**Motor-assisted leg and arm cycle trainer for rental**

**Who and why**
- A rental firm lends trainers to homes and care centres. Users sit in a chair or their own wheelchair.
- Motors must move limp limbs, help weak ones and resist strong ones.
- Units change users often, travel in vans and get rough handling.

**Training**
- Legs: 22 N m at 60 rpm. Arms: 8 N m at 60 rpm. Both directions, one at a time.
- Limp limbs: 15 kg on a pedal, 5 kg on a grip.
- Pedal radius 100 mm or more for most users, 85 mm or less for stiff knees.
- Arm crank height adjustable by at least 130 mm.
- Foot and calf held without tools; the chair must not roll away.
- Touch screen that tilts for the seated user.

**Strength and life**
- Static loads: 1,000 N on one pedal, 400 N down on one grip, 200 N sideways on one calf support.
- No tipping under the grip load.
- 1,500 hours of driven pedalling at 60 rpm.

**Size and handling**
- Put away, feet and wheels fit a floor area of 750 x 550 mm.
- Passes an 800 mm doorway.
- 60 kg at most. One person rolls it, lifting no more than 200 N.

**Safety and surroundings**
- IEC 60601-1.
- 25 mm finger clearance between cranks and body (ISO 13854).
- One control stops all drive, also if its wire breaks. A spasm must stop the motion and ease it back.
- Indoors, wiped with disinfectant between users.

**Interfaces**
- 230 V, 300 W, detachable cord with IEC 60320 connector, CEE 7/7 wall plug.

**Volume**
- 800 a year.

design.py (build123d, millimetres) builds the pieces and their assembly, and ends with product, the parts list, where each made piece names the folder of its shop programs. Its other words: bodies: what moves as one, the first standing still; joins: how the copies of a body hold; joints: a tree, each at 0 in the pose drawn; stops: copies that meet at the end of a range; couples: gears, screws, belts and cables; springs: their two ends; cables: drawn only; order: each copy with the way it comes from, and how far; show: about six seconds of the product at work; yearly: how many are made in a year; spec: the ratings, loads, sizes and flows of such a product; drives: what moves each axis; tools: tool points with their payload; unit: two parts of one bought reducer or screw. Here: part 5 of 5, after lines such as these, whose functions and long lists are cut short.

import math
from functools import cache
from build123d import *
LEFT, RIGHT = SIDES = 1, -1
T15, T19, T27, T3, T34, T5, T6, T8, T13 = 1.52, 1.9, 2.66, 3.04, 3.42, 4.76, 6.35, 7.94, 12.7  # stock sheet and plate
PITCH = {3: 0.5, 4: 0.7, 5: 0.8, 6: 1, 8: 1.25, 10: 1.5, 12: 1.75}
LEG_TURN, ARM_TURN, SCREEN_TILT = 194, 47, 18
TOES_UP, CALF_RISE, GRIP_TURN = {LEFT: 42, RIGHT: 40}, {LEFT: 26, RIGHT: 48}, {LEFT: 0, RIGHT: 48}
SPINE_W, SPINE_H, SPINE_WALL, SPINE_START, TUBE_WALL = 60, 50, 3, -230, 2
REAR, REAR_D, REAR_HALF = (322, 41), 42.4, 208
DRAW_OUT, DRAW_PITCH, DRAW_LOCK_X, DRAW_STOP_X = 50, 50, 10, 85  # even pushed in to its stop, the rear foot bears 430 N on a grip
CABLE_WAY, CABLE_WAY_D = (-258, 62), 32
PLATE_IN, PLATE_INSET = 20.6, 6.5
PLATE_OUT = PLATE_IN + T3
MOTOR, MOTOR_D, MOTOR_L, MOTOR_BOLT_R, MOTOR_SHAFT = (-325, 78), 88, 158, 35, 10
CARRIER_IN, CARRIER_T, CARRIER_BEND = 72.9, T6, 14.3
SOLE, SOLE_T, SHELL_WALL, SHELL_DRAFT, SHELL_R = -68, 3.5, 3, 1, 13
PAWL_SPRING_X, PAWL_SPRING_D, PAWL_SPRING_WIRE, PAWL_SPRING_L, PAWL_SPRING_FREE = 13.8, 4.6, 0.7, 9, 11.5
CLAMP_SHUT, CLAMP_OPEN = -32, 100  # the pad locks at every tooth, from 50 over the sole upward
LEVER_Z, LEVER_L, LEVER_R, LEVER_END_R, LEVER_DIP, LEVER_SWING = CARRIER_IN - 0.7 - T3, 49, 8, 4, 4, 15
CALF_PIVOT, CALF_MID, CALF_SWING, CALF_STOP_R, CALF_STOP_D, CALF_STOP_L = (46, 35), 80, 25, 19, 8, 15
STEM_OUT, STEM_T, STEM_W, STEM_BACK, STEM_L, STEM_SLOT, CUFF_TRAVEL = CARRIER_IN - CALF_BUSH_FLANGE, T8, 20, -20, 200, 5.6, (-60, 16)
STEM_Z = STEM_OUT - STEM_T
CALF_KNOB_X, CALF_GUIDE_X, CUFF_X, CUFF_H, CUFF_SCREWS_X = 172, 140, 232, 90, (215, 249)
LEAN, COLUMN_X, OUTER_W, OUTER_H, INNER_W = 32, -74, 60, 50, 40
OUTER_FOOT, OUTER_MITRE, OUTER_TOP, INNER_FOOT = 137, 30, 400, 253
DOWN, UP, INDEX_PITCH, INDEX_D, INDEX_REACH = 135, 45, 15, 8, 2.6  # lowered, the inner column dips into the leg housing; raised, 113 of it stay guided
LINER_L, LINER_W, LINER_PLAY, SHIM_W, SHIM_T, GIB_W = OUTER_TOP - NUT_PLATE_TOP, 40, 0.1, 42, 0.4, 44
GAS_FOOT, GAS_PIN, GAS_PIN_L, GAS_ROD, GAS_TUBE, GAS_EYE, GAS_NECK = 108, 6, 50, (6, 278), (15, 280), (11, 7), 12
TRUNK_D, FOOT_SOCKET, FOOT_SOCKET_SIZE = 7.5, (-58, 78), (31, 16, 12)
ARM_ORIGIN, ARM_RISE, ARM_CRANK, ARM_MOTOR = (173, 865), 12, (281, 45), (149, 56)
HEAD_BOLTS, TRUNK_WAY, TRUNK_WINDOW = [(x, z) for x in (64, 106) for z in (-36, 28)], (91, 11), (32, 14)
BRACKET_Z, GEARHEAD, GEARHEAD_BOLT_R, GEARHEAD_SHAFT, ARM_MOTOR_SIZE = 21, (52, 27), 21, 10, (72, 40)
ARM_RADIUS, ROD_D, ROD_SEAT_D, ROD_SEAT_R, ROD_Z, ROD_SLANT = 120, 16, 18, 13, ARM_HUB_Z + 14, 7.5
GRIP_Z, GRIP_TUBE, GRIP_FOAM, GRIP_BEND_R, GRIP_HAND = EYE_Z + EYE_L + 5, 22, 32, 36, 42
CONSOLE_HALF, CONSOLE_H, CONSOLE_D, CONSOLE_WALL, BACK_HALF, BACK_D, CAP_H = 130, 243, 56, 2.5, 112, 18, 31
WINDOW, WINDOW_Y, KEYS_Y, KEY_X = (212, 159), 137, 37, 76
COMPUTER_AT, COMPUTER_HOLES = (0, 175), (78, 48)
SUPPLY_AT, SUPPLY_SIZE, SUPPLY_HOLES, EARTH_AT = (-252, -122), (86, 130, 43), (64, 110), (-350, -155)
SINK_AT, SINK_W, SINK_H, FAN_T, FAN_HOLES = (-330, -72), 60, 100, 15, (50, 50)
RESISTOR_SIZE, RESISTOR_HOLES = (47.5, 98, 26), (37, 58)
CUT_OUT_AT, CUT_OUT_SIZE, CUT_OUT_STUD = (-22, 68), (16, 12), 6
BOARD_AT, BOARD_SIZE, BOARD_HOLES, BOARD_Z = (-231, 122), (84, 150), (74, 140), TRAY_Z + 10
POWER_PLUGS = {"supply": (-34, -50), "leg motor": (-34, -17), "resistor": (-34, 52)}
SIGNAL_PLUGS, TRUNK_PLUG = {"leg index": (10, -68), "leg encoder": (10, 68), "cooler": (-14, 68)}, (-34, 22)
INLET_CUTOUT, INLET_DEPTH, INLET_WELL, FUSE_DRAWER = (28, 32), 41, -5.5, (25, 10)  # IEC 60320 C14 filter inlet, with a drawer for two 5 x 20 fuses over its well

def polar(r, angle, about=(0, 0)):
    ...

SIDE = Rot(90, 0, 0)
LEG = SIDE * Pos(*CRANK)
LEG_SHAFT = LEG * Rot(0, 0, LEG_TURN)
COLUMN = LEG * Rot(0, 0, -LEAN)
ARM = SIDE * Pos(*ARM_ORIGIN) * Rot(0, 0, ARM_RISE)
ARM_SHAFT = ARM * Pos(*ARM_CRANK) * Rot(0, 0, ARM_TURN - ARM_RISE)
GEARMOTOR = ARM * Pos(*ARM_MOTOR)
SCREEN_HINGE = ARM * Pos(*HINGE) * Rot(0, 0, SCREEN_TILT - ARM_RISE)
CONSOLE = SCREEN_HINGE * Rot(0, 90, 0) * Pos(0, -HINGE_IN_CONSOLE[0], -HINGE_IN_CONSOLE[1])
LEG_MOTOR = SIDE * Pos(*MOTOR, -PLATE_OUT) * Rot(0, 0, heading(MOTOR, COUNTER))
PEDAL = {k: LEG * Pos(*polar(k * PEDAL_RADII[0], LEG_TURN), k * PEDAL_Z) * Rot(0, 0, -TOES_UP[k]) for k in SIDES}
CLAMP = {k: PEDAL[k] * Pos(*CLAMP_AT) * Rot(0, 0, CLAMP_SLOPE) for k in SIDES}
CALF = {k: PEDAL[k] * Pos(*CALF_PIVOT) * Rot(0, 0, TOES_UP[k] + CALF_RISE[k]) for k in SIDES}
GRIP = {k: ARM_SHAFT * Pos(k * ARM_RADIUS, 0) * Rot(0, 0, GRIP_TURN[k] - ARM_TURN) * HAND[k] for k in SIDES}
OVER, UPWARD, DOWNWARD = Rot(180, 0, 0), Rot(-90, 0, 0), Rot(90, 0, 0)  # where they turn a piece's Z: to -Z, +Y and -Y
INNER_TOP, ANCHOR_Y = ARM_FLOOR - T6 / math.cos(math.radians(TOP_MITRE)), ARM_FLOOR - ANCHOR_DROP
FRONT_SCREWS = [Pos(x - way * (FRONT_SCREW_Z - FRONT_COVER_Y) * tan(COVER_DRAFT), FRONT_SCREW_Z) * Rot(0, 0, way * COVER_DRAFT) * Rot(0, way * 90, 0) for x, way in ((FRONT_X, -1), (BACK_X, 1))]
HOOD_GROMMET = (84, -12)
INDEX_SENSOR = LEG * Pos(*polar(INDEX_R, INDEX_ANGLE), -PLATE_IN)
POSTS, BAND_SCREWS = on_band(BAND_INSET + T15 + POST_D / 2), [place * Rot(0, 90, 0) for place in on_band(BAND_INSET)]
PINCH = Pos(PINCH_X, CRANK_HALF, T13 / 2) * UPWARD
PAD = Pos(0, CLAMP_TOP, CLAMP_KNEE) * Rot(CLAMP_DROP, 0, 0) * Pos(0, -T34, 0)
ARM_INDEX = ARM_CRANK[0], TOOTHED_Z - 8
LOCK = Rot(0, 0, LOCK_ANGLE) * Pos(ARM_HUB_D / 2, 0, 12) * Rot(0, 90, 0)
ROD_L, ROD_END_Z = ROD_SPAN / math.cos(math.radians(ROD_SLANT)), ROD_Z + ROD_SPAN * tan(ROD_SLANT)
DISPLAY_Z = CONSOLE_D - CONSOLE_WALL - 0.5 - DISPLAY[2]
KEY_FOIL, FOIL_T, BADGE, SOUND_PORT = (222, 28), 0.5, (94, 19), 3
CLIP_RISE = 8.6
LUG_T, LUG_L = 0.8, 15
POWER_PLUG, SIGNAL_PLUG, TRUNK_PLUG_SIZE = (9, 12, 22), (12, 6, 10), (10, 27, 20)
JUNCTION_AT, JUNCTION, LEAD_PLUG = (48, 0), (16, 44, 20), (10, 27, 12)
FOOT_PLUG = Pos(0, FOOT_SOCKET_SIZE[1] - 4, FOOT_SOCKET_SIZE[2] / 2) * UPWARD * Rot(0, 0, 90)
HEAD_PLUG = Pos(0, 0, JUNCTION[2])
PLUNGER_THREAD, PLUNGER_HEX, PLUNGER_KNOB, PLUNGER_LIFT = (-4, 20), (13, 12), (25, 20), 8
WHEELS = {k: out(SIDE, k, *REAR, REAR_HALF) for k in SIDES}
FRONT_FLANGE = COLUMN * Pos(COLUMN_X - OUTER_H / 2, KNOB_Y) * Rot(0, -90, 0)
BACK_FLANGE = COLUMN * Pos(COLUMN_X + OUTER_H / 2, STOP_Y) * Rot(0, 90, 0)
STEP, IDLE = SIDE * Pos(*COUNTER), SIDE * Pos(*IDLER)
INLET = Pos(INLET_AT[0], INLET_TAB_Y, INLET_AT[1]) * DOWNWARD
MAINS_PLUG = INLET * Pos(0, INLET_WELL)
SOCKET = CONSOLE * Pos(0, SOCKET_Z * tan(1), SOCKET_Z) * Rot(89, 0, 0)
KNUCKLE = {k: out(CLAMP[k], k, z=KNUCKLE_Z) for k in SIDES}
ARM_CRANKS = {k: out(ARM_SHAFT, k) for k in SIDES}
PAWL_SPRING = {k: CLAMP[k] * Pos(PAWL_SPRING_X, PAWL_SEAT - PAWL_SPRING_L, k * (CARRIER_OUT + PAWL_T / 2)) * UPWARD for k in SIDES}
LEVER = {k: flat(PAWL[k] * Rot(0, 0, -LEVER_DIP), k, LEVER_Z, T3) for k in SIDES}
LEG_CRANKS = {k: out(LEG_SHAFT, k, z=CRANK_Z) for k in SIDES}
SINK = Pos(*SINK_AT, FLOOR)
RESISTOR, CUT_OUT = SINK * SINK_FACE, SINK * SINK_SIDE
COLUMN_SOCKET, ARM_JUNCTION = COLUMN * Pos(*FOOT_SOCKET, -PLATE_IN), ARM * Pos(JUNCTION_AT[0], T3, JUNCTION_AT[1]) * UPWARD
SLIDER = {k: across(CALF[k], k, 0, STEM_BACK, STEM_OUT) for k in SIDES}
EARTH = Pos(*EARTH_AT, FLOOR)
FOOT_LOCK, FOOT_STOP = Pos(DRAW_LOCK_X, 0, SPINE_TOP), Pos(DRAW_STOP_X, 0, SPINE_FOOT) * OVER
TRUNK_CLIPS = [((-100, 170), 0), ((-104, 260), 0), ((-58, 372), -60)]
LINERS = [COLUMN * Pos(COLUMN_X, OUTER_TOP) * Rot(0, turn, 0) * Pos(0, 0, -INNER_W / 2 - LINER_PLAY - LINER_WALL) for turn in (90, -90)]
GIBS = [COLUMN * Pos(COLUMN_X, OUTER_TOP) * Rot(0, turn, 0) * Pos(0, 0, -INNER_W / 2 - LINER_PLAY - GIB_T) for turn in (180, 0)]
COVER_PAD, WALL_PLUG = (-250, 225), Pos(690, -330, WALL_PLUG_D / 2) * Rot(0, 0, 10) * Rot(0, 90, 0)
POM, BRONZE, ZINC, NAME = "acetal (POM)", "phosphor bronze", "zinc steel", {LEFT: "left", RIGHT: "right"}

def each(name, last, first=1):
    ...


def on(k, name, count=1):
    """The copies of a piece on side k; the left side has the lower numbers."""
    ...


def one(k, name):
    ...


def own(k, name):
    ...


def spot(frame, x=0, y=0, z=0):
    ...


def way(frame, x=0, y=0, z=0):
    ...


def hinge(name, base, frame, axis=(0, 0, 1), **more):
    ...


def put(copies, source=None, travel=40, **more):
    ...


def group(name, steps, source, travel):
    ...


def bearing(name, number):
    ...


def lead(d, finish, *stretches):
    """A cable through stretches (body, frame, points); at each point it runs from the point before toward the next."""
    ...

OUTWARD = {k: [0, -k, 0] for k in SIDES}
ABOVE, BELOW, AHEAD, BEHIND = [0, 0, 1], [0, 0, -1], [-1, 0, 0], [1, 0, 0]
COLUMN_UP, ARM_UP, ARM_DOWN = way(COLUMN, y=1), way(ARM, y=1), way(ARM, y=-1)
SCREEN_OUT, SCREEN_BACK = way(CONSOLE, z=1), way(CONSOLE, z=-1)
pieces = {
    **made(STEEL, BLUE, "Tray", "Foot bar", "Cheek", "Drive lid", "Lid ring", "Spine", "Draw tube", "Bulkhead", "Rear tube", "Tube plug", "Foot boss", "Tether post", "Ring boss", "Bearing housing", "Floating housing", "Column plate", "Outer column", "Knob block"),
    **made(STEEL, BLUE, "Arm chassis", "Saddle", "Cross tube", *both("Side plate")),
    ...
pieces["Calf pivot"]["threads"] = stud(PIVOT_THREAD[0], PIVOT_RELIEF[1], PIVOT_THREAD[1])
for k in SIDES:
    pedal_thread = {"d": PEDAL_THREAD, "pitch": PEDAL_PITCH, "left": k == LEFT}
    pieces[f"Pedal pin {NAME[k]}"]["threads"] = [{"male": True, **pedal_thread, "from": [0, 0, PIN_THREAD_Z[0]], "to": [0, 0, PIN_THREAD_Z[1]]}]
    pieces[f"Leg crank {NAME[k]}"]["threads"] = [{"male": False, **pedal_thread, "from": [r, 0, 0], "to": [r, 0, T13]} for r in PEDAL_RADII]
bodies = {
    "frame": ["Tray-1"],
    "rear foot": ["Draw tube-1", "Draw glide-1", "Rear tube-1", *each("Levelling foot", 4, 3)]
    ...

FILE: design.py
joints = [
    hinge("leg crank", "frame", LEG), hinge("step pulley", "frame", STEP), hinge("idler", "frame", IDLE), hinge("leg rotor", "frame", LEG_MOTOR),
    {**hinge("column knob", "frame", FRONT_FLANGE), "type": "screw", "pitch": PITCH[12], "range": [0, 3720], "comes_out": True},
    {**hinge("column", "frame", COLUMN * Pos(COLUMN_X, OUTER_TOP), (0, 1, 0)), "type": "slide", "range": [-DOWN, UP], "after": {"column knob": 1080}, "holds_by": ["Column knob-1", "Inner column-1"]},
    {**hinge("foot lock", "frame", FOOT_LOCK), "type": "slide", "range": [0, PLUNGER_LIFT]},
    {**hinge("rear foot", "frame", Pos(DRAW_LOCK_X, 0, REAR[1]), (1, 0, 0)), "type": "slide", "range": [0, DRAW_OUT], "after": {"foot lock": PLUNGER_LIFT}, "holds_by": ["Plunger pin-1", "Draw tube-1"]},
    hinge("arm crank", "column", ARM_SHAFT), hinge("gearhead output", "column", GEARMOTOR), hinge("arm rotor", "column", GEARMOTOR),
    hinge("screen", "column", SCREEN_HINGE, range=[-SCREEN_TILT, 90 - SCREEN_TILT], holds_by=["Friction washer-2", "Yoke-1"]),
]
stops = [{"joint": "column", "at": at, "between": ["Inner column-1", "Stop screw-1"]} for at in (-DOWN, UP)]
stops += [{"joint": "screen", "at": at - SCREEN_TILT, "between": ["Yoke-1", "Screen stop-1"]} for at in (0, 90)]
stops += [{"joint": "rear foot", "at": at, "between": ["Draw tube-1", "Foot stop screw-1"]} for at in (0, DRAW_OUT)]
stops += [{"joint": "foot lock", "at": at, "between": ["Plunger pin-1", "Foot plunger-1"]} for at in (0, PLUNGER_LIFT)]

welds = [(c, own(k, "Drive plate")) for c in ("Tray-1", "Spine-1", "Bulkhead-1") for k in SIDES] + [("Draw tube-1", "Rear tube-1"), ("Spine-1", "Bulkhead-1"), ("Spine-1", "Knob block-1"), ("Outer column-1", "Knob block-2")]
welds += [("Foot bar-1", c) for c in ("Tray-1", *each("Cheek", 2))] + [("Drive lid-1", "Lid ring-1"), ("Inner column-1", "Head plate-1"), ("Arm chassis-1", "Backbone-1")]
welds += [("Drive plate right-1", "Bearing housing-1"), ("Drive lid-1", "Floating housing-1")]
presses = [("Inner column-1", "Column bush-1"), ("Head plate-1", "Trunk bush-1"), ("Spine-1", "Draw sleeve-1"), ("Draw tube-1", "Draw glide-1"), *[("Drive plate left-1", c) for c in each("Lid dowel", 2)]]
presses += [("Crank bearing outer-2", "Bearing housing-1"), *[(c, "Crankshaft-1") for c in each("Crank bearing inner", 2)]]
presses += [("Drive plate left-1", c) for c in each("Lid nut", 6)]  # clinched
presses += [("Spine-1", "Stop nut-1"), ("Outer column-1", "Stop nut-2"), ("Drive plate right-1", "Countershaft nut-1"), *[("Tray-1", c) for c in [*each("Board standoff", 4), *each("Tray nut", 4), "Earth stud-1"]]]  # clinched
presses += [("Console back-1", c) for c in each("Computer standoff", 4) + each("Console nut", 2)] + [("Motor bracket-1", c) for c in each("Bracket nut", 2)] + [("Arm chassis-1", c) for c in each("Side nut", 4)]  # clinched
presses += [("Column foot cover-1", "Insert-1"), *[("Console front-1", c) for c in each("Insert", 5, 2)]]  # melted in
presses += [("Mains inlet-1", "Appliance plug-1"), ("Console socket-1", "Console plug-1"), ("Foot socket-1", "Lead plug-1"), ("Junction-1", "Lead plug-2")]  # plugged in by hand
glues = [("Crank pulley-1", "Index magnet-1"), ("Large toothed pulley-1", "Index magnet-2"), ("Arm chassis-1", "Junction-1"), ("Console front-1", "Key foil-1")] + [("Drive plate right-1", c) for c in each("Cable clip", 3)]
snaps = [("Arm cover-1", "Cover grommet-1"), ("Bearing housing-1", "Bearing circlip-1")]
solders = [("Drive board-1", c) for c in each("Power plug", 3) + each("Signal plug", 3) + ["Trunk plug-1"]]
clamps = [(one(k, "Toe buckle"), one(k, "Toe strap")) for k in SIDES] + [(own(k, "Leg crank"), "Crankshaft-1") for k in SIDES]
seams = [(one(k, "Hook tape"), one(k, "Calf strap")) for k in SIDES]
BEARING_PLATE = {LEFT: "Drive lid-1", RIGHT: "Drive plate right-1"}

for k in SIDES:
    side = NAME[k]
    bodies[f"{side} wheel"] = on(k, "Wheel hub") + on(k, "Wheel tyre")
    bodies[f"{side} pedal"] = [own(k, name) for name in ("Carrier", "Foot shell", "Heel dot", "Wall panel", "Hinge block")] + on(k, "Pedal bearing outer", 2) + on(k, "Thrust ring", 2) + on(k, "Sole screw", 4) + on(k, "Panel screw", 2) + on(k, "Block screw", 2)
    bodies[f"{side} pedal"] += [one(k, name) for name in ("Pedal boss", "Toe strap", "Strap rivet", "Toe buckle", "Block dowel", "Hinge pin", "Pawl spring", "Calf stop", "Calf pivot", "Calf nut")]
    bodies[f"{side} calf rest"] = on(k, "Calf stem") + on(k, "Calf bush", 2)
    bodies[f"{side} cuff"] = [one(k, name) for name in ("Calf slider", "Slider nut", "Guide stud", "Calf cuff", "Cuff liner", "Calf strap", "Hook tape")] + on(k, "Cuff screw", 2) + on(k, "Cuff nut", 2)
    bodies[f"{side} calf knob"] = on(k, "Calf knob")
    bodies[f"{side} clamp lever"] = [own(k, "Clamp pawl")] + [one(k, name) for name in ("Clamp lever", "Lever tip", "Lever washer", "Lever screw")]
    bodies[f"{side} instep clamp"] = [one(k, name) for name in ("Clamp knuckle", "Clamp arm", "Pad shell", "Instep pad")]
    bodies[f"{side} grip"] = [one(k, name) for name in ("Grip axle", "Grip tube", "Grip foam", "Grip washer", "Grip screw")] + on(k, "Grip bearing inner", 2)
    calf_range = [CALF_MID + i * CALF_SWING - TOES_UP[k] - CALF_RISE[k] for i in (-1, 1)]
    joints += [
        hinge(f"{side} wheel", "rear foot", WHEELS[k]),
        hinge(f"{side} pedal", "leg crank", PEDAL[k] * Pos(0, 0, k * CARRIER_IN), holds_by="hand", after={"leg crank": 180 - 90 * k - LEG_TURN}),  # it turns right round only with its crank up; the user's foot holds it
        hinge(f"{side} calf rest", f"{side} pedal", CALF[k] * Pos(0, 0, k * STEM_Z), range=calf_range, holds_by="posed"),  # the user's calf holds it; empty, it falls to its stop
        {**hinge(f"{side} cuff", f"{side} calf rest", SLIDER[k], (1, 0, 0)), "type": "slide", "range": list(CUFF_TRAVEL), "after": {f"{side} calf knob": 180}, "holds_by": [one(k, "Calf knob"), one(k, "Calf stem")]},
        {**hinge(f"{side} calf knob", f"{side} cuff", SLIDER[k] * Pos(CALF_KNOB_X, 0), (0, 0, -1)), "type": "screw", "pitch": PITCH[5], "range": [0, 1800], "comes_out": True},
        hinge(f"{side} clamp lever", f"{side} pedal", LEVER[k], range=[-LEVER_SWING, 0]),
        hinge(f"{side} instep clamp", f"{side} pedal", KNUCKLE[k], (-1, 0, 0), range=[CLAMP_SHUT, CLAMP_OPEN], after={f"{side} clamp lever": -LEVER_SWING}, holds_by=[own(k, "Clamp pawl"), one(k, "Clamp knuckle")]),
        hinge(f"{side} grip", "arm crank", ARM_SHAFT * Pos(k * ARM_RADIUS, 0, k * ROD_END_Z), holds_by="hand"),
    ]
    stops += [{"joint": f"{side} calf rest", "at": at, "between": [one(k, "Calf stem"), one(k, "Calf stop")]} for at in calf_range]
    stops += [{"joint": f"{side} cuff", "at": at, "between": [one(k, name), one(k, "Calf stem")]} for at, name in zip(CUFF_TRAVEL, ("Guide stud", "Calf knob"))]
    stops += [{"joint": f"{side} clamp lever", "at": at, "between": [own(k, a), one(k, b)]} for at, a, b in ((0, "Clamp pawl", "Clamp knuckle"), (-LEVER_SWING, "Carrier", "Lever tip"))]
    stops += [{"joint": f"{side} instep clamp", "at": at, "between": [one(k, a), own(k, b)]} for at, a, b in ((CLAMP_SHUT, "Pad shell", "Foot shell"), (CLAMP_OPEN, "Clamp arm", "Hinge block"))]
    welds += [(one(k, "Cheek"), "Tray-1"), (one(k, "Cheek"), "Spine-1"), *[(one(k, name), "Rear tube-1") for name in ("Tube plug", "Foot boss", "Tether post")], *[(c, BEARING_PLATE[k]) for c in on(k, "Ring boss", 3)]]
    welds += [(one(k, "Pedal boss"), own(k, "Carrier")), (one(k, "Calf stop"), own(k, "Carrier")), (one(k, "Clamp knuckle"), one(k, "Clamp arm")), (one(k, "Screen stop"), own(k, "Side plate"))]
    welds += [(one(k, "Saddle"), c) for c in ("Backbone-1", "Cross tube-1")] + [(one(k, "Arm rod"), one(k, "Arm hub")), (one(k, "Arm rod"), one(k, "Arm eye")), (one(k, "Grip axle"), one(k, "Grip tube"))]
    for name, shaft, housing in (("Step", "Countershaft-1", "Step pulley-1"), ("Idler", "Idler axle-1", "Idler-1"), ("Arm", "Arm shaft-1", "Cross tube-1")):
        presses += [(one(k, f"{name} bearing inner"), shaft), (one(k, f"{name} bearing outer"), housing)]
    presses += [(c, one(k, "Pedal boss")) for c in on(k, "Pedal bearing outer", 2) + on(k, "Thrust ring", 2)] + [(c, one(k, "Arm eye")) for c in on(k, "Grip bearing outer", 2)]
    presses += [(one(k, a), own(k, b)) for a, b in (("Hinge pin", "Hinge block"), ("Block dowel", "Hinge block"), ("Block dowel", "Carrier"))] + [(c, one(k, "Calf stem")) for c in on(k, "Calf bush", 2)]
    presses += [(one(k, a), one(k, b)) for a, b in (("Crank cap", "Crank washer"), ("Hub plug", "Arm hub"), ("Grip foam", "Grip tube"), ("Lever tip", "Clamp lever"))]  # soft and undersize, drawn as fitted
    presses += [(c, one(k, "Calf cuff")) for c in on(k, "Cuff nut", 2)] + [(one(k, name), one(k, "Calf slider")) for name in ("Slider nut", "Guide stud")]  # clinched
    glues += [(one(k, a), one(k, b)) for a, b in (("Crank disc", "Crank collar"), ("Pad shell", "Clamp arm"), ("Instep pad", "Pad shell"), ("Cuff liner", "Calf cuff"))] + [(own(k, "Heel dot"), own(k, "Foot shell")), (one(k, "Cover pad"), own(k, "Drive plate"))]
    glues += [(one(k, "Calf strap"), one(k, "Calf cuff")), (one(k, "Cover pad"), own(k, "Leg cover"))]  # self-adhesive fasteners that part by hand
    snaps += [(one(k, "Cheek grommet"), one(k, "Cheek"))]


def screws(copies, places, travel=30):
    """One step for each screw, along its own axis."""
    return [put(c, way(place, z=1), travel) for c, place in zip(copies, places)]


def pedal_steps(k):
    side, outward, back, up = NAME[k], OUTWARD[k], OUTWARD[-k], way(PEDAL[k], y=1)
    first = 1 + 2 * (k == RIGHT)
    cuff = [put(one(k, "Calf cuff")), put(on(k, "Cuff nut", 2), outward, 20), put(one(k, "Cuff liner"), path=[way(CALF[k], z=k * 2.5), way(CALF[k], x=100)])]
    cuff += [*group(f"{side} slider", [put(one(k, "Calf slider")), put(one(k, "Slider nut"), outward), put(one(k, "Guide stud"), outward)], back, 30), put(on(k, "Cuff screw", 2), back, 20)]
    calf_rest = [*cuff, put(one(k, "Calf stem"), back), *[put(c, source) for c, source in zip(on(k, "Calf bush", 2), (outward, back))], put(one(k, "Calf knob"), back), *[put(one(k, name), in_place="wound") for name in ("Calf strap", "Hook tape")]]
    pedal = [put(own(k, "Carrier")), put(one(k, "Pedal boss"), back), put(one(k, "Calf stop"), back), put(bearing("Pedal", first), back), put(bearing("Pedal", first + 1), outward)]
    pedal += [put(c, source) for c, source in zip(on(k, "Thrust ring", 2), (back, outward))]
    shell = [put(own(k, "Foot shell")), put(own(k, "Heel dot"), outward), put(one(k, "Toe strap"), in_place="threaded"), put(one(k, "Strap rivet"), up, 15), put(one(k, "Toe buckle"), way(PEDAL[k], y=-1), 60)]
    pedal += [*group(f"{side} shell", shell, outward, 150), put(on(k, "Sole screw", 4), up, 20), put(own(k, "Wall panel"), outward, 20), put(on(k, "Panel screw", 2), outward, 20)]
    block = [put(own(k, "Hinge block")), put(own(k, "Clamp pawl"), back), put(one(k, "Pawl spring"), back)]
    pedal += [*group(f"{side} block", block, outward, 40), put(one(k, "Block dowel"), back), put(on(k, "Block screw", 2), back)]
    pedal += [*group(f"{side} lever", [put(one(k, "Clamp lever")), put(one(k, "Lever tip"), way(LEVER[k], x=1))], back, 30), put(one(k, "Lever washer"), back), put(one(k, "Lever screw"), back)]
    pedal += [*group(f"{side} calf rest", calf_rest, back, 20), put(one(k, "Calf pivot"), back), put(one(k, "Calf nut"), outward, 20)]
    steps = group(f"{side} collar", [put(one(k, "Crank collar")), put(one(k, "Crank disc"), back)], outward, 55)
    steps += [put(own(k, "Leg crank"), outward), *[put(one(k, name), outward) for name in ("Crank washer", "Crank screw", "Crank cap")], *screws(on(k, "Pinch screw"), [LEG_CRANKS[k] * PINCH])]
    steps += [*group(f"{side} pedal", pedal, outward, 60), put(own(k, "Pedal pin"), outward, 50)]
    clamp = [put(one(k, "Clamp knuckle")), put(one(k, "Clamp arm"), way(CLAMP[k], y=1)), *[put(one(k, name), way(KNUCKLE[k] * PAD, y=-1)) for name in ("Pad shell", "Instep pad")]]
    return steps + [*group(f"{side} clamp", clamp, outward, 40), put(one(k, "Hinge pin"), way(CLAMP[k], x=1), 45)]


def arm_crank_steps(k):
    side, outward, back, along = NAME[k], OUTWARD[k], OUTWARD[-k], way(ARM_CRANKS[k], x=1)
    crank = [put(one(k, "Arm hub")), put(one(k, "Arm rod"), along), put(one(k, "Arm eye"), along), *[put(bearing("Grip", i), source) for i, source in enumerate((back, outward), 1 + 2 * (k == RIGHT))]]
    crank += group(f"{side} grip", [put(one(k, "Grip tube")), put(one(k, "Grip axle"), back), put(one(k, "Grip foam"), along=one(k, "Grip tube"))], outward, 50)
    crank += [put(one(k, "Grip washer"), back), put(one(k, "Grip screw"), back)]
    steps = [*group(f"{side} arm crank", crank, outward, 40), *[put(one(k, name), outward) for name in ("Hub washer", "Hub bolt", "Hub plug")]]
    return steps + screws(on(k, "Hub knob"), [ARM_CRANKS[k] * LOCK], 20)


def side_plate_steps(k):
    plate = [put(own(k, "Side plate")), put(one(k, "Screen stop"), OUTWARD[k])]
    return [put(on(k, "Side spacer", 2), OUTWARD[k]), *group(f"{NAME[k]} side plate", plate, OUTWARD[k], 40), put(on(k, "Side screw", 2), OUTWARD[k])]


def hinge_steps(k):
    outer, inner = on(k, "Friction washer", 2)
    steps = [put(outer, way(ARM, y=1)), put(one(k, "Hinge bolt"), OUTWARD[k])]
    return steps + [put(c, OUTWARD[-k], 12) for c in (inner, one(k, "Hinge washer"), one(k, "Hinge spring"), one(k, "Hinge nut"))]


def for_sides(steps):
    return [step for k in SIDES for step in steps(k)]


# Service: the front covers lift off over motor, supply and board. For the leg belts, the idler is slackened, and the left crank, column
# plate, leg cover and drive lid, the front band and the countershaft bolt come off; the column stays on one plate at a time. The arm belt
# and the bolts of the arm unit lie under the arm cover, which comes off after the arm cranks and side plates.
right_plate = [put("Drive plate right-1"), put("Bearing housing-1", OUTWARD[RIGHT]), put("Countershaft nut-1", OUTWARD[RIGHT])]
left_plate = [put("Drive plate left-1"), put(each("Lid nut", 6), OUTWARD[RIGHT]), put(each("Lid dowel", 2), OUTWARD[LEFT])]
drive_lid = [put("Drive lid-1"), put("Floating housing-1", OUTWARD[LEFT]), put("Lid ring-1", OUTWARD[LEFT]), put(on(LEFT, "Ring boss", 3), OUTWARD[LEFT])]
rear_foot = [put("Draw tube-1"), put("Rear tube-1", BEHIND), put(each("Foot boss", 2), AHEAD), put(each("Tether post", 2), ABOVE, 70), *[put(one(k, "Tube plug"), OUTWARD[k]) for k in SIDES]]
rear_foot += [put("Draw sleeve-1", AHEAD, 340), put("Draw glide-1", AHEAD)]
spine = [put("Spine-1"), put("Knob block-1", ABOVE), put("Stop nut-1", BELOW)]
order = [put("Tray-1"), *screws(each("Tray nut", 4), [SIDE * place * OVER for place in FRONT_SCREWS * 2]), put([*each("Board standoff", 4), "Earth stud-1"], BELOW), put("Foot bar-1", ABOVE)]
order += [*group("right drive plate", right_plate, ABOVE, 40), *group("spine", spine, BEHIND, 150), *group("left drive plate", left_plate, ABOVE, 60), put("Bulkhead-1", BEHIND), put(on(RIGHT, "Ring boss", 3), OUTWARD[RIGHT])]
order += [*[put(one(k, "Cheek"), ABOVE, 170) for k in SIDES], *[put(c, way(SIDE * place, x=1)) for c, place in zip(each("Post", 6), POSTS)], *for_sides(lambda k: [put(on(k, "Post screw", 6), OUTWARD[k])])]  # the posts stay in from the line boring on
order += [*group("rear foot", rear_foot, BEHIND, 340), put("Foot stop screw-1", BELOW), put(each("Levelling foot", 4), BELOW)]
order += for_sides(lambda k: [put(bodies[f"{NAME[k]} wheel"], OUTWARD[k]), put(one(k, "Wheel screw"), OUTWARD[k]), put(one(k, "Cheek grommet"), OUTWARD[k])]) + [put(each("Cable clip", 3), [-0.6, 0, 0.8], 180)]
order += [put("Index sensor-1", OUTWARD[LEFT], 60), put(each("Sensor screw", 2), OUTWARD[RIGHT]), put("Foot socket-1", COLUMN_UP), put(each("Socket screw", 2), OUTWARD[RIGHT])]  # their leads are laid now
order += group("leg motor", [put(["Leg motor-1", "Leg motor shaft-1"]), put("Motor pulley-1", OUTWARD[LEFT]), put("Set screw-1", way(LEG_MOTOR, x=1))], OUTWARD[RIGHT], 220) + [put(each("Motor screw", 4), OUTWARD[LEFT], 70)]

order += group("step pulley", [put("Step pulley-1"), put("Countershaft-1", OUTWARD[LEFT], 50), *[put(bearing("Step", i), OUTWARD[k]) for i, k in enumerate(SIDES, 1)]], [-0.6, 0, 0.8], 220)
order += group("idler", [put("Idler-1"), put("Idler axle-1", OUTWARD[LEFT], 50), *[put(bearing("Idler", i), OUTWARD[k], 50) for i, k in enumerate(SIDES, 1)]], [-0.6, 0, 0.8], 160)
crankshaft = [put("Crankshaft-1"), put("Crank key-1", way(LEG_SHAFT, x=1)), put("Pulley hub-1", OUTWARD[LEFT], 105), put("Crank pulley-1", OUTWARD[LEFT], 95), put(each("Hub screw", 4), OUTWARD[LEFT]), put("Index magnet-1", OUTWARD[RIGHT])]
crankshaft += [put(one(k, "Hub spacer"), OUTWARD[k], 75) for k in SIDES]
order += [put(bearing("Crank", 2), OUTWARD[LEFT], 70), put("Bearing circlip-1", OUTWARD[LEFT], 60), *group("crankshaft", crankshaft, OUTWARD[LEFT], 125)]
order += [put("Fast belt-1", in_place="threaded"), put("Slow belt-1", in_place="threaded")]  # endless: they go in looped round the step pulley
order += [put("Countershaft bolt-1", OUTWARD[LEFT], 60), *group("drive lid", drive_lid, OUTWARD[LEFT], 75), put(each("Lid screw", 6), OUTWARD[LEFT]), put(bearing("Crank", 1), OUTWARD[LEFT], 75)]
order += for_sides(lambda k: [put(one(k, "Axle screw"), OUTWARD[k])])
cooler = [put("Heat sink-1"), put("Brake resistor-1", OUTWARD[LEFT]), put(each("Resistor screw", 4), OUTWARD[LEFT]), put("Thermal cut-out-1", BEHIND), put("Fan-1", ABOVE), put(each("Fan screw", 4), ABOVE)]
order += [put("Mains inlet-1", OUTWARD[LEFT]), put(each("Inlet screw", 2), OUTWARD[LEFT]), put("Power supply-1", ABOVE), put(each("Supply screw", 4), BELOW), *group("cooler", cooler, ABOVE, 60), put(each("Sink screw", 4), BELOW)]
order += [put(f"Earth {name}-1", ABOVE) for name in ("washer", "lug", "nut")]
order += [*group("drive board", [put("Drive board-1"), put([b for _, b in solders], ABOVE)], ABOVE, 40), put(each("Board screw", 4), ABOVE)]
order += [put("Front band-1", [-0.7, 0, 0.7], 60), put("Carry handle-1", [-0.9, 0, 0.4]), *screws(each("Handle screw", 2) + ["Band screw-1"], [SIDE * place for place in BAND_SCREWS])]
foot_cover = [put("Column foot cover-1"), put("Insert-1", way(COLUMN, y=-1)), put("Rear band-1", way(COLUMN, y=-1)), put("Foot cover screw-1", way(COLUMN, y=-1), 20)]
order += [*group("rear band", foot_cover, BEHIND, 260), *screws(each("Band screw", 3, 2), [SIDE * place for place in BAND_SCREWS[4:]], 15)]
order += group("plunger", [put(["Foot plunger-1", "Plunger pin-1"]), put("Plunger nut-1", BELOW)], ABOVE, 26)
leg_covers = {k: [put(one(k, "Cover pad"), OUTWARD[k]), put(own(k, "Leg cover"), OUTWARD[k], 75)] for k in SIDES}
column_plates = {k: [put(one(k, "Column plate"), OUTWARD[k], 55), put(on(k, "Column washer", 5), OUTWARD[k]), put(on(k, "Column bolt", 5), OUTWARD[k])] for k in SIDES}
inner_column = [put("Inner column-1"), put("Head plate-1", ARM_UP), put(["Gas spring-1", "Gas spring rod-1"], way(COLUMN, y=-1), 360)]  # the trunk's coil is slipped over the spring, and centres it
inner_column += [put("Spring anchor-1", OUTWARD[LEFT], 50), *[put(one(k, "Anchor screw"), OUTWARD[k]) for k in SIDES], put("Column bush-1", way(COLUMN, y=-1), 180)]
column = [put("Outer column-1"), put("Knob block-2", way(FRONT_FLANGE, z=1)), put("Stop nut-2", way(BACK_FLANGE, z=1))]
column += for_sides(lambda k: [put(one(k, "Nut plate"), way(COLUMN, y=-1), 80), put(one(k, "Keeper spacer"), OUTWARD[k]), put(one(k, "Keeper screw"), OUTWARD[k])])
for i, place in enumerate(GIBS, 1):
    column += group(f"gib {i}", [put(f"Gib-{i}"), put(f"Shim-{i + 2}", way(place, z=-1))], COLUMN_UP, LINER_L + 5)
for i, place in enumerate(LINERS, 1):
    column += [put(f"Shim-{i}", COLUMN_UP, LINER_L + 5), put(f"Liner-{i}", path=[way(place, z=TUBE_WALL + SHIM_T), way(COLUMN, y=LINER_L + 5)])]
column += group("inner column", inner_column, COLUMN_UP, 310)
order += [*leg_covers[LEFT], put("Lead plug-1", COLUMN_UP), *group("column", column, COLUMN_UP, 80)]  # the trunk is plugged in while the column is held above its place
order += [*column_plates[LEFT], put(each("Eye spacer", 2), path=[way(COLUMN, -9, 13.5), way(COLUMN, z=-80)]), put("Eye pin-1", OUTWARD[RIGHT], 60)]
order += leg_covers[RIGHT] + column_plates[RIGHT]  # this cover and the lid ring keep the eye pin in
order += [put("Stop screw-1", way(COLUMN, x=1)), put(bodies["column knob"], way(FRONT_FLANGE, z=1))]

gearmotor = [put("Motor bracket-1"), put(each("Bracket nut", 2), ARM_UP), put(["Gearhead-1", "Gearhead shaft-1", "Arm motor-1", "Arm motor shaft-1"], OUTWARD[RIGHT]), put(each("Gearhead screw", 4), OUTWARD[LEFT]), put("Small toothed pulley-1", OUTWARD[LEFT]), put("Short set screw-1", ARM_UP)]
arm_unit = [put("Arm chassis-1"), *for_sides(lambda k: [put(on(k, "Side nut", 2), OUTWARD[-k], 20)]), put("Backbone-1", ARM_UP), put(each("Saddle", 2), ARM_UP), put("Cross tube-1", ARM_UP)]
arm_unit += [put("Index sensor-2", OUTWARD[LEFT]), put(each("Sensor screw", 4, 3), ARM_DOWN)]
arm_unit += [*group("arm shaft", [put("Arm shaft-1"), put(bearing("Arm", 1), OUTWARD[LEFT], 80)], OUTWARD[LEFT], 150), put(bearing("Arm", 2), OUTWARD[RIGHT], 60), put("Pulley spacer-1", OUTWARD[LEFT], 70), put("Belt flange-1", OUTWARD[LEFT], 70), put("Arm key-1", way(ARM_SHAFT, x=1))]
arm_unit += [*group("arm pulley", [put("Large toothed pulley-1"), put("Index magnet-2", OUTWARD[RIGHT])], OUTWARD[LEFT], 70), *[put(one(k, "Arm collar"), OUTWARD[k], 50) for k in SIDES]]
arm_unit += [*group("gearmotor", gearmotor, ARM_UP, 90), put(each("Bracket screw", 2), ARM_DOWN), put("Junction-1", ARM_UP)]
arm_unit += [put("Arm belt-1", in_place="threaded")]  # endless: it goes on looped round the large pulley
order += [*group("arm unit", arm_unit, ARM_UP, 60), put(each("Head bolt", 4), ARM_UP, 20), put("Trunk bush-1", ARM_UP, 20), put("Lead plug-2", ARM_UP)]
order += group("arm cover", [put("Arm cover-1"), put("Cover grommet-1", ARM_UP)], ARM_UP, 110)
order += [*side_plate_steps(RIGHT), put("Yoke-1", OUTWARD[LEFT], 20), *side_plate_steps(LEFT), *for_sides(hinge_steps), *for_sides(arm_crank_steps)]

console_back = [put("Console back-1"), put(each("Computer standoff", 4), SCREEN_BACK), put(each("Console nut", 2), SCREEN_OUT), put("Computer-1", SCREEN_OUT), put(each("Board screw", 8, 5), SCREEN_OUT)]
console = [put("Console front-1"), put(each("Insert", 5, 2), SCREEN_BACK), put(["Key foil-1", "Stop key-1", "Start key-1"], SCREEN_OUT), put("Console socket-1", way(SOCKET, z=1)), put("Socket nut-1", way(SOCKET, z=-1), 15)]
console += [put("Display-1", SCREEN_BACK, 70), put(each("Display screw", 4), SCREEN_BACK), put("Console cap-1", SCREEN_BACK, 70), *group("console back", console_back, SCREEN_BACK, 40), put(each("Back screw", 4), SCREEN_BACK)]
order += [*group("console", console, SCREEN_OUT, 40), put(each("Console knob", 2), SCREEN_BACK), put("Console plug-1", path=[way(SOCKET, z=11), way(CONSOLE, z=50)])]
order += for_sides(lambda k: [put(own(k, "Front cover"), ABOVE, 140), *[step for name in ("Cover washer", "Front cover screw") for step in screws(on(k, name, 2), [SIDE * place for place in FRONT_SCREWS])], *pedal_steps(k)])
order += for_sides(lambda k: [put(one(k, "Tube saddle"), ABOVE), put([one(k, name) for name in ("Tether reel", "Reel lever", "Tether strap", "Tether hook")], ABOVE), *[put(one(k, name), ABOVE, 20) for name in ("Tether washer", "Tether bolt")]])
order += [put("Appliance plug-1", OUTWARD[LEFT]), put("Wall plug-1", ABOVE)]

# Rails
#   230 V, 1.4 A: wall plug - mains cord - fused, filtered inlet - two leads - supply. The third core earths the frame at its own stud.
#   24 V, 12.5 A: supply - 2 x 2.5 mm2 - drive board J1; behind fuse F1 to the fan, and through the trunk to the console's computer and
#   display, both 24 V units (0.6 A in all). Braking lifts this rail to the chopper's 26 V; the supply's output blocks it.
#   5 V, 0.5 A: converter on the drive board (72 V input), for its controller, both encoders, both index sensors and the stop line.
# Trunk: 2 x 1.0 + 10 x 0.14 mm2, in two lengths: J6 - foot socket; plug - coil round the gas spring - plug - junction.
# Loads; one motor runs at a time
#   Leg motor, 11.5 A (limited to 16 A, driving or braking): bridge U1, U2 - shunt R25 - J2 - 2 x 2.5 mm2. Its encoder: J5. Leg index sensor: J4.
#   Arm motor, 4.5 A (limited to 8 A, driving or braking): bridge U3, U4 - shunt R26 - J6 - the trunk's 1.0 mm2 cores - junction. Its encoder and
#   the arm index sensor: junction - trunk - J6. Each bridge has its own enable: the idle motor coasts.
#   Brake resistor, 5 A: fuse F2 - J3 - thermal cut-out - resistor - J3 - chopper Q1. 100 W warm it by 55 K. Its thermostat: J8, an input on
#   which the controller eases the resistance. The cut-out needs no controller, and stays open until it is reset.
#   Fan, 0.1 A: Q2 - J8. It draws air in at the tray's vents and blows it down the heat sink and out under the tray. There is no holding brake.
#   Stop key: key foil - computer's header - socket - console lead - junction - trunk - J6. The key foil holds this line at 5 V through
#   1 kilohm and the key shorts it; with the key down, the plug out or the wire broken, latch U9 turns all four half bridges off until a new start.
WORLD, CORD = Location(), 3.6
PLUG_TOPS = {name: (BOARD_AT[0] + x, BOARD_AT[1] + y, BOARD_Z + 1.6 + size[2]) for plugs, size in ((POWER_PLUGS, POWER_PLUG), (SIGNAL_PLUGS, SIGNAL_PLUG), ({"trunk": TRUNK_PLUG}, TRUNK_PLUG_SIZE)) for name, (x, y) in plugs.items()}


def plugged(name, rise=10):
    x, y, z = PLUG_TOPS[name]
    return [(x, y, z), (x, y, z + rise)]


def cheekway(dx, dz, *ys):
    return [(CABLE_WAY[0] + dx, y, CABLE_WAY[1] + dz) for y in ys]


CLIPPED = [(x, PLATE_IN - CLIP_RISE, z) for (x, z), _ in TRUNK_CLIPS]
COIL_R = (GAS_TUBE[0] + TRUNK_D) / 2 + 0.4
COIL = [(COLUMN_X + x, 400 + 6 * i, z) for i in range(28) for x, z in [polar(COIL_R, 60 * i)]]  # a retractile length for the column's travel, drawn with few turns
FLOOR_LOOPS = [(-400, -290), (-340, -352), (-259, -353), (-86, -282), (37, -256), (110, -300), (196, -335), (267, -297), (248, -206), (190, -182), (135, -212), (27, -239), (-58, -340), (-18, -445), (92, -421), (160, -319), (135, -192), (37, -165), (-74, -246), (-88, -383), (3, -470), (98, -451), (195, -368), (375, -355), (490, -352), (590, -345)]
cables = [
    lead(7, "black rubber", ("frame", MAINS_PLUG, [(-41, -2, 18), (-56, -6, 21)]), ("frame", WORLD, [(x, y, CORD) for x, y in FLOOR_LOOPS]), ("frame", WALL_PLUG, [(0, 0, -25), (0, 0, 0)])),
    *[lead(2.5, colour, ("frame", INLET, [(x, 0, -INLET_DEPTH), (x, 0, -INLET_DEPTH - 8)]), ("frame", WORLD, [(-312, -150 - x, 40), (SUPPLY_AT[0] - SUPPLY_SIZE[0] / 2, -150 - x, 40)])) for x, colour in ((-6, "brown plastic"), (6, "blue plastic"))],
    lead(2.5, "#9acd32 plastic", ("frame", INLET, [(0, -9, -INLET_DEPTH), (2, -9, -INLET_DEPTH - 7)]), ("frame", EARTH, [(LUG_L + 8, 0, 3), (LUG_L, 0, 2.5)])),  # green and yellow: protective earth
    lead(6, "red plastic", ("frame", WORLD, [(-254, SUPPLY_AT[1] + SUPPLY_SIZE[1] / 2, 50), (-254, -48, 52), *cheekway(4, -6, -34, 34), (-260, 56, 64), *plugged("supply")[::-1]])),
    lead(3, "white plastic", ("frame", CUT_OUT, [(0, 4, CUT_OUT_SIZE[1]), (0, 7, CUT_OUT_SIZE[1] + 8)]), ("frame", WORLD, [(-268, -52, 68), *cheekway(-8, 3, -34, 34), (-265, 70, 78), (-263, 140, 80), *plugged("resistor")[::-1]])),
    lead(3, "white plastic", ("frame", CUT_OUT, [(0, -4, CUT_OUT_SIZE[1]), (-4, -7, CUT_OUT_SIZE[1] + 8)]), ("frame", RESISTOR, [(42, 46, 14), (16, 58, 14), (5, RESISTOR_SIZE[1] / 2, 14)])),
    lead(3, "white plastic", ("frame", RESISTOR, [(-5, RESISTOR_SIZE[1] / 2, 14), (14, 64, 12), (50, 50, 6)]), ("frame", WORLD, [(-268, -80, 86), (-263, -52, 67), *cheekway(-4, 1, -34, 34), (-261, 70, 78), (-259, 140, 80), *plugged("resistor")[::-1]])),
    lead(2.5, "grey plastic", ("frame", RESISTOR, [(13, 4, 14), (34, 3, 12)]), ("frame", WORLD, [(-280, -80, 66), (-269, -52, 62), *cheekway(-8, -4, -34, 34), (-262, 46, 58), (-250, 58, 56), (-250, 165, 54), *plugged("cooler")[::-1]])),
    lead(2.5, "grey plastic", ("frame", SINK, [(SINK_W / 2, 15, SINK_H + 7), (SINK_W / 2 + 12, 16, SINK_H)]), ("frame", WORLD, [(-262, -48, 70), *cheekway(-3, -7, -34, 34), (-258, 44, 55), (-246, 56, 52), (-246, 165, 51), *plugged("cooler")[::-1]])),
    lead(6, "red plastic", ("frame", WORLD, [(MOTOR[0] + MOTOR_D / 2 - 1, 105, MOTOR[1]), (-272, 105, 73), *plugged("leg motor")[::-1]])),
    lead(4, "grey plastic", ("frame", WORLD, [(MOTOR[0] + 28, PLATE_OUT + MOTOR_L - 10, MOTOR[1]), (-280, 176, 76), (-240, 186, 60), *plugged("leg encoder")[::-1]])),
    lead(3, "grey plastic", ("frame", INDEX_SENSOR, [(-10, 0, 8), (-25, -4, 8)]), ("frame", WORLD, [(-85, 12, 190), (-104, 12, 110), (-150, 12, 82), (-225, 10, 77), (-246, 20, 66), *cheekway(7, 2, 30, 38), (-236, 52, 56), *plugged("leg index")[::-1]])),
    lead(TRUNK_D, "black rubber", ("frame", WORLD, [*plugged("trunk"), (-250, 120, 68), (-250, 70, 73), *cheekway(1, 7, 42, 26), (-236, 4, 72), (-150, 2, 73), (-106, 4, 98), *CLIPPED[:2], (-96, 12, 330), CLIPPED[2]]),
         ("frame", COLUMN_SOCKET * FOOT_PLUG, [(0, 0, -FOOT_SOCKET_SIZE[1] - 14), (0, 0, -FOOT_SOCKET_SIZE[1])])),
    lead(TRUNK_D, "black rubber", ("frame", COLUMN_SOCKET * FOOT_PLUG, [(0, 0, LEAD_PLUG[2])]), ("frame", COLUMN, [(COLUMN_X + COIL_R, INNER_FOOT - DOWN + 2, -10)]), ("column", COLUMN, [(COLUMN_X + COIL_R, y, 0) for y in (INNER_FOOT + 50, 385)] + [*COIL, (COLUMN_X - COIL_R, ANCHOR_Y - 4, 6)]),
         ("column", ARM, [(TRUNK_WAY[0] - 7, -T6 - 2, TRUNK_WAY[1]), (TRUNK_WAY[0], 12, TRUNK_WAY[1]), (90, 45, 8), (70, 66, 4)]), ("column", ARM_JUNCTION * HEAD_PLUG, [(0, 0, LEAD_PLUG[2] + 10), (0, 0, LEAD_PLUG[2])])),
    lead(6, "black rubber", ("column", ARM, [(JUNCTION_AT[0], T3 + JUNCTION[2] + 3, -18), (51, 42, -19), (74, 60, -24), (100, 58, -26), (ARM_MOTOR[0] - ARM_MOTOR_SIZE[0] / 2, ARM_MOTOR[1], -26)])),
    lead(3, "grey plastic", ("column", ARM, [(JUNCTION_AT[0] + 8, 12, 18), (72, 12, 19), (104, 11, 19), (124, 7, 16), (200, 7, 16), (250, 10, ARM_INDEX[1]), (ARM_INDEX[0] - 10, 11, ARM_INDEX[1])])),
    lead(5, "grey plastic", ("column", ARM, [(JUNCTION_AT[0], T3 + JUNCTION[2] + 3, 18), (50, 52, 18), (72, 84, 2), (HOOD_GROMMET[0], 102, HOOD_GROMMET[1]), (HOOD_GROMMET[0], 113, HOOD_GROMMET[1]), (96, 123, -14)]), ("screen", SOCKET, [(0, 4, 38), (0, 0, 25)])),
    lead(4, "grey plastic", ("screen", SOCKET, [(0, 0, -15), (0, 0, -26)]), ("screen", CONSOLE, [(0, 90, 24), (0, 130, 16), (0, COMPUTER_AT[1] - 27.5, 15)])),
    lead(3, "grey plastic", ("screen", CONSOLE, [(0, COMPUTER_AT[1] + 24, 18), (0, 199, 30), (0, 192, DISPLAY_Z)])),
    lead(1, "white plastic", ("screen", CONSOLE, [(5, KEYS_Y - 6, CONSOLE_D - FOIL_T), (5, KEYS_Y - 6, 48), (12, 50, 34), (14, 130, 20), (14, COMPUTER_AT[1] - 27.5, 15)])),
]


def pedalling(turn):
    """The pedals keep their tilt while the crank turns."""
    return {"leg crank": turn, "left pedal": -turn, "right pedal": -turn}


product = {
    "name": "Motor-assisted leg and arm cycle trainer",
    "yearly": 800,
    "pieces": pieces,
    "bodies": bodies,
    "joins": [[a, b, how] for how, pairs in (("weld", welds), ("press", presses), ("glue", glues), ("snap", snaps), ("solder", solders), ("clamp", clamps), ("sew", seams)) for a, b in pairs],  # MIG welds
    "joints": joints,
    "stops": stops,
    "springs": [{"copy": one(k, "Pawl spring"), "from": [f"{NAME[k]} pedal", spot(PAWL_SPRING[k])], "to": [f"{NAME[k]} clamp lever", spot(PAWL_SPRING[k], z=PAWL_SPRING_L)]} for k in SIDES],
    "couples": [
        {"follows": "step pulley", "drive": "leg crank", "between": ["Step pulley-1", "Crank pulley-1"], "belt": "Slow belt-1"},
        {"follows": "idler", "drive": "leg crank", "between": ["Idler-1", "Crank pulley-1"], "belt": "Slow belt-1", "crossed": True},  # it runs on the back of an open belt
        {"follows": "leg rotor", "drive": "step pulley", "between": ["Motor pulley-1", "Step pulley-1"], "belt": "Fast belt-1"},
        {"follows": "gearhead output", "drive": "arm crank", "between": ["Small toothed pulley-1", "Large toothed pulley-1"], "belt": "Arm belt-1"},
        {"follows": "arm rotor", "drive": "gearhead output", "ratio": 7, "between": ["Arm motor shaft-1", "Gearhead shaft-1"], "unit": True},
    ],
    "drives": [
        {"joint": "leg crank", "by": ["Leg motor-1", "Leg motor shaft-1"], "rated": 22, "peak": 30, "speed": 360, "brake": False},  # 0.9 N m x 28 x 0.88
        {"joint": "arm crank", "by": ["Arm motor-1", "Arm motor shaft-1"], "rated": 8, "peak": 14, "speed": 360, "brake": False},  # 0.45 N m x 21 x 0.85
    ],
    "tools": [{"on": own(k, "Foot shell"), "at": spot(PEDAL[k], 0, SOLE + SOLE_T, k * 148), "payload_kg": 15} for k in SIDES]
    + [{"on": one(k, "Grip foam"), "at": spot(GRIP[k], z=GRIP_Z + GRIP_HAND), "payload_kg": 5} for k in SIDES],
    "cables": cables,
    "order": order,
    "show": [
        {"move": pedalling(720), "seconds": 2.4, "steady": True},
        {"move": {"foot lock": PLUNGER_LIFT, "column knob": 1080}, "seconds": 0.3},
        {"move": {"rear foot": DRAW_OUT, "column": UP, "screen": 30}, "seconds": 0.8},
        {"move": {"foot lock": 0, "column knob": 0}, "seconds": 0.3},
        {"move": {"arm crank": 720, "left grip": -720, "right grip": -720}, "seconds": 2.4, "steady": True},
        {"move": {"foot lock": PLUNGER_LIFT, "column knob": 1080}, "seconds": 0.3},
        {"move": {"rear foot": 0, "column": 0, "screen": 0}, "seconds": 0.6},
        {"move": {"foot lock": 0, "column knob": 0}, "seconds": 0.3},
    ],
    "spec": {
        "grams": 52000,
        "volts": 230, "watts": 300,
        "loads": [{"on": "Carrier left-1", "newtons": 1000, "way": BELOW, "at": spot(PEDAL[LEFT], 0, SOLE, 148)}, {"on": "Grip tube-1", "newtons": 400, "way": BELOW, "at": spot(GRIP[LEFT], z=GRIP_Z + GRIP_HAND)},
                  {"on": "Calf slider-1", "newtons": 200, "way": OUTWARD[LEFT], "at": spot(SLIDER[LEFT], CUFF_X)}, {"joint": "leg crank", "newton_metres": 22}, {"joint": "arm crank", "newton_metres": 8}],
    },
}
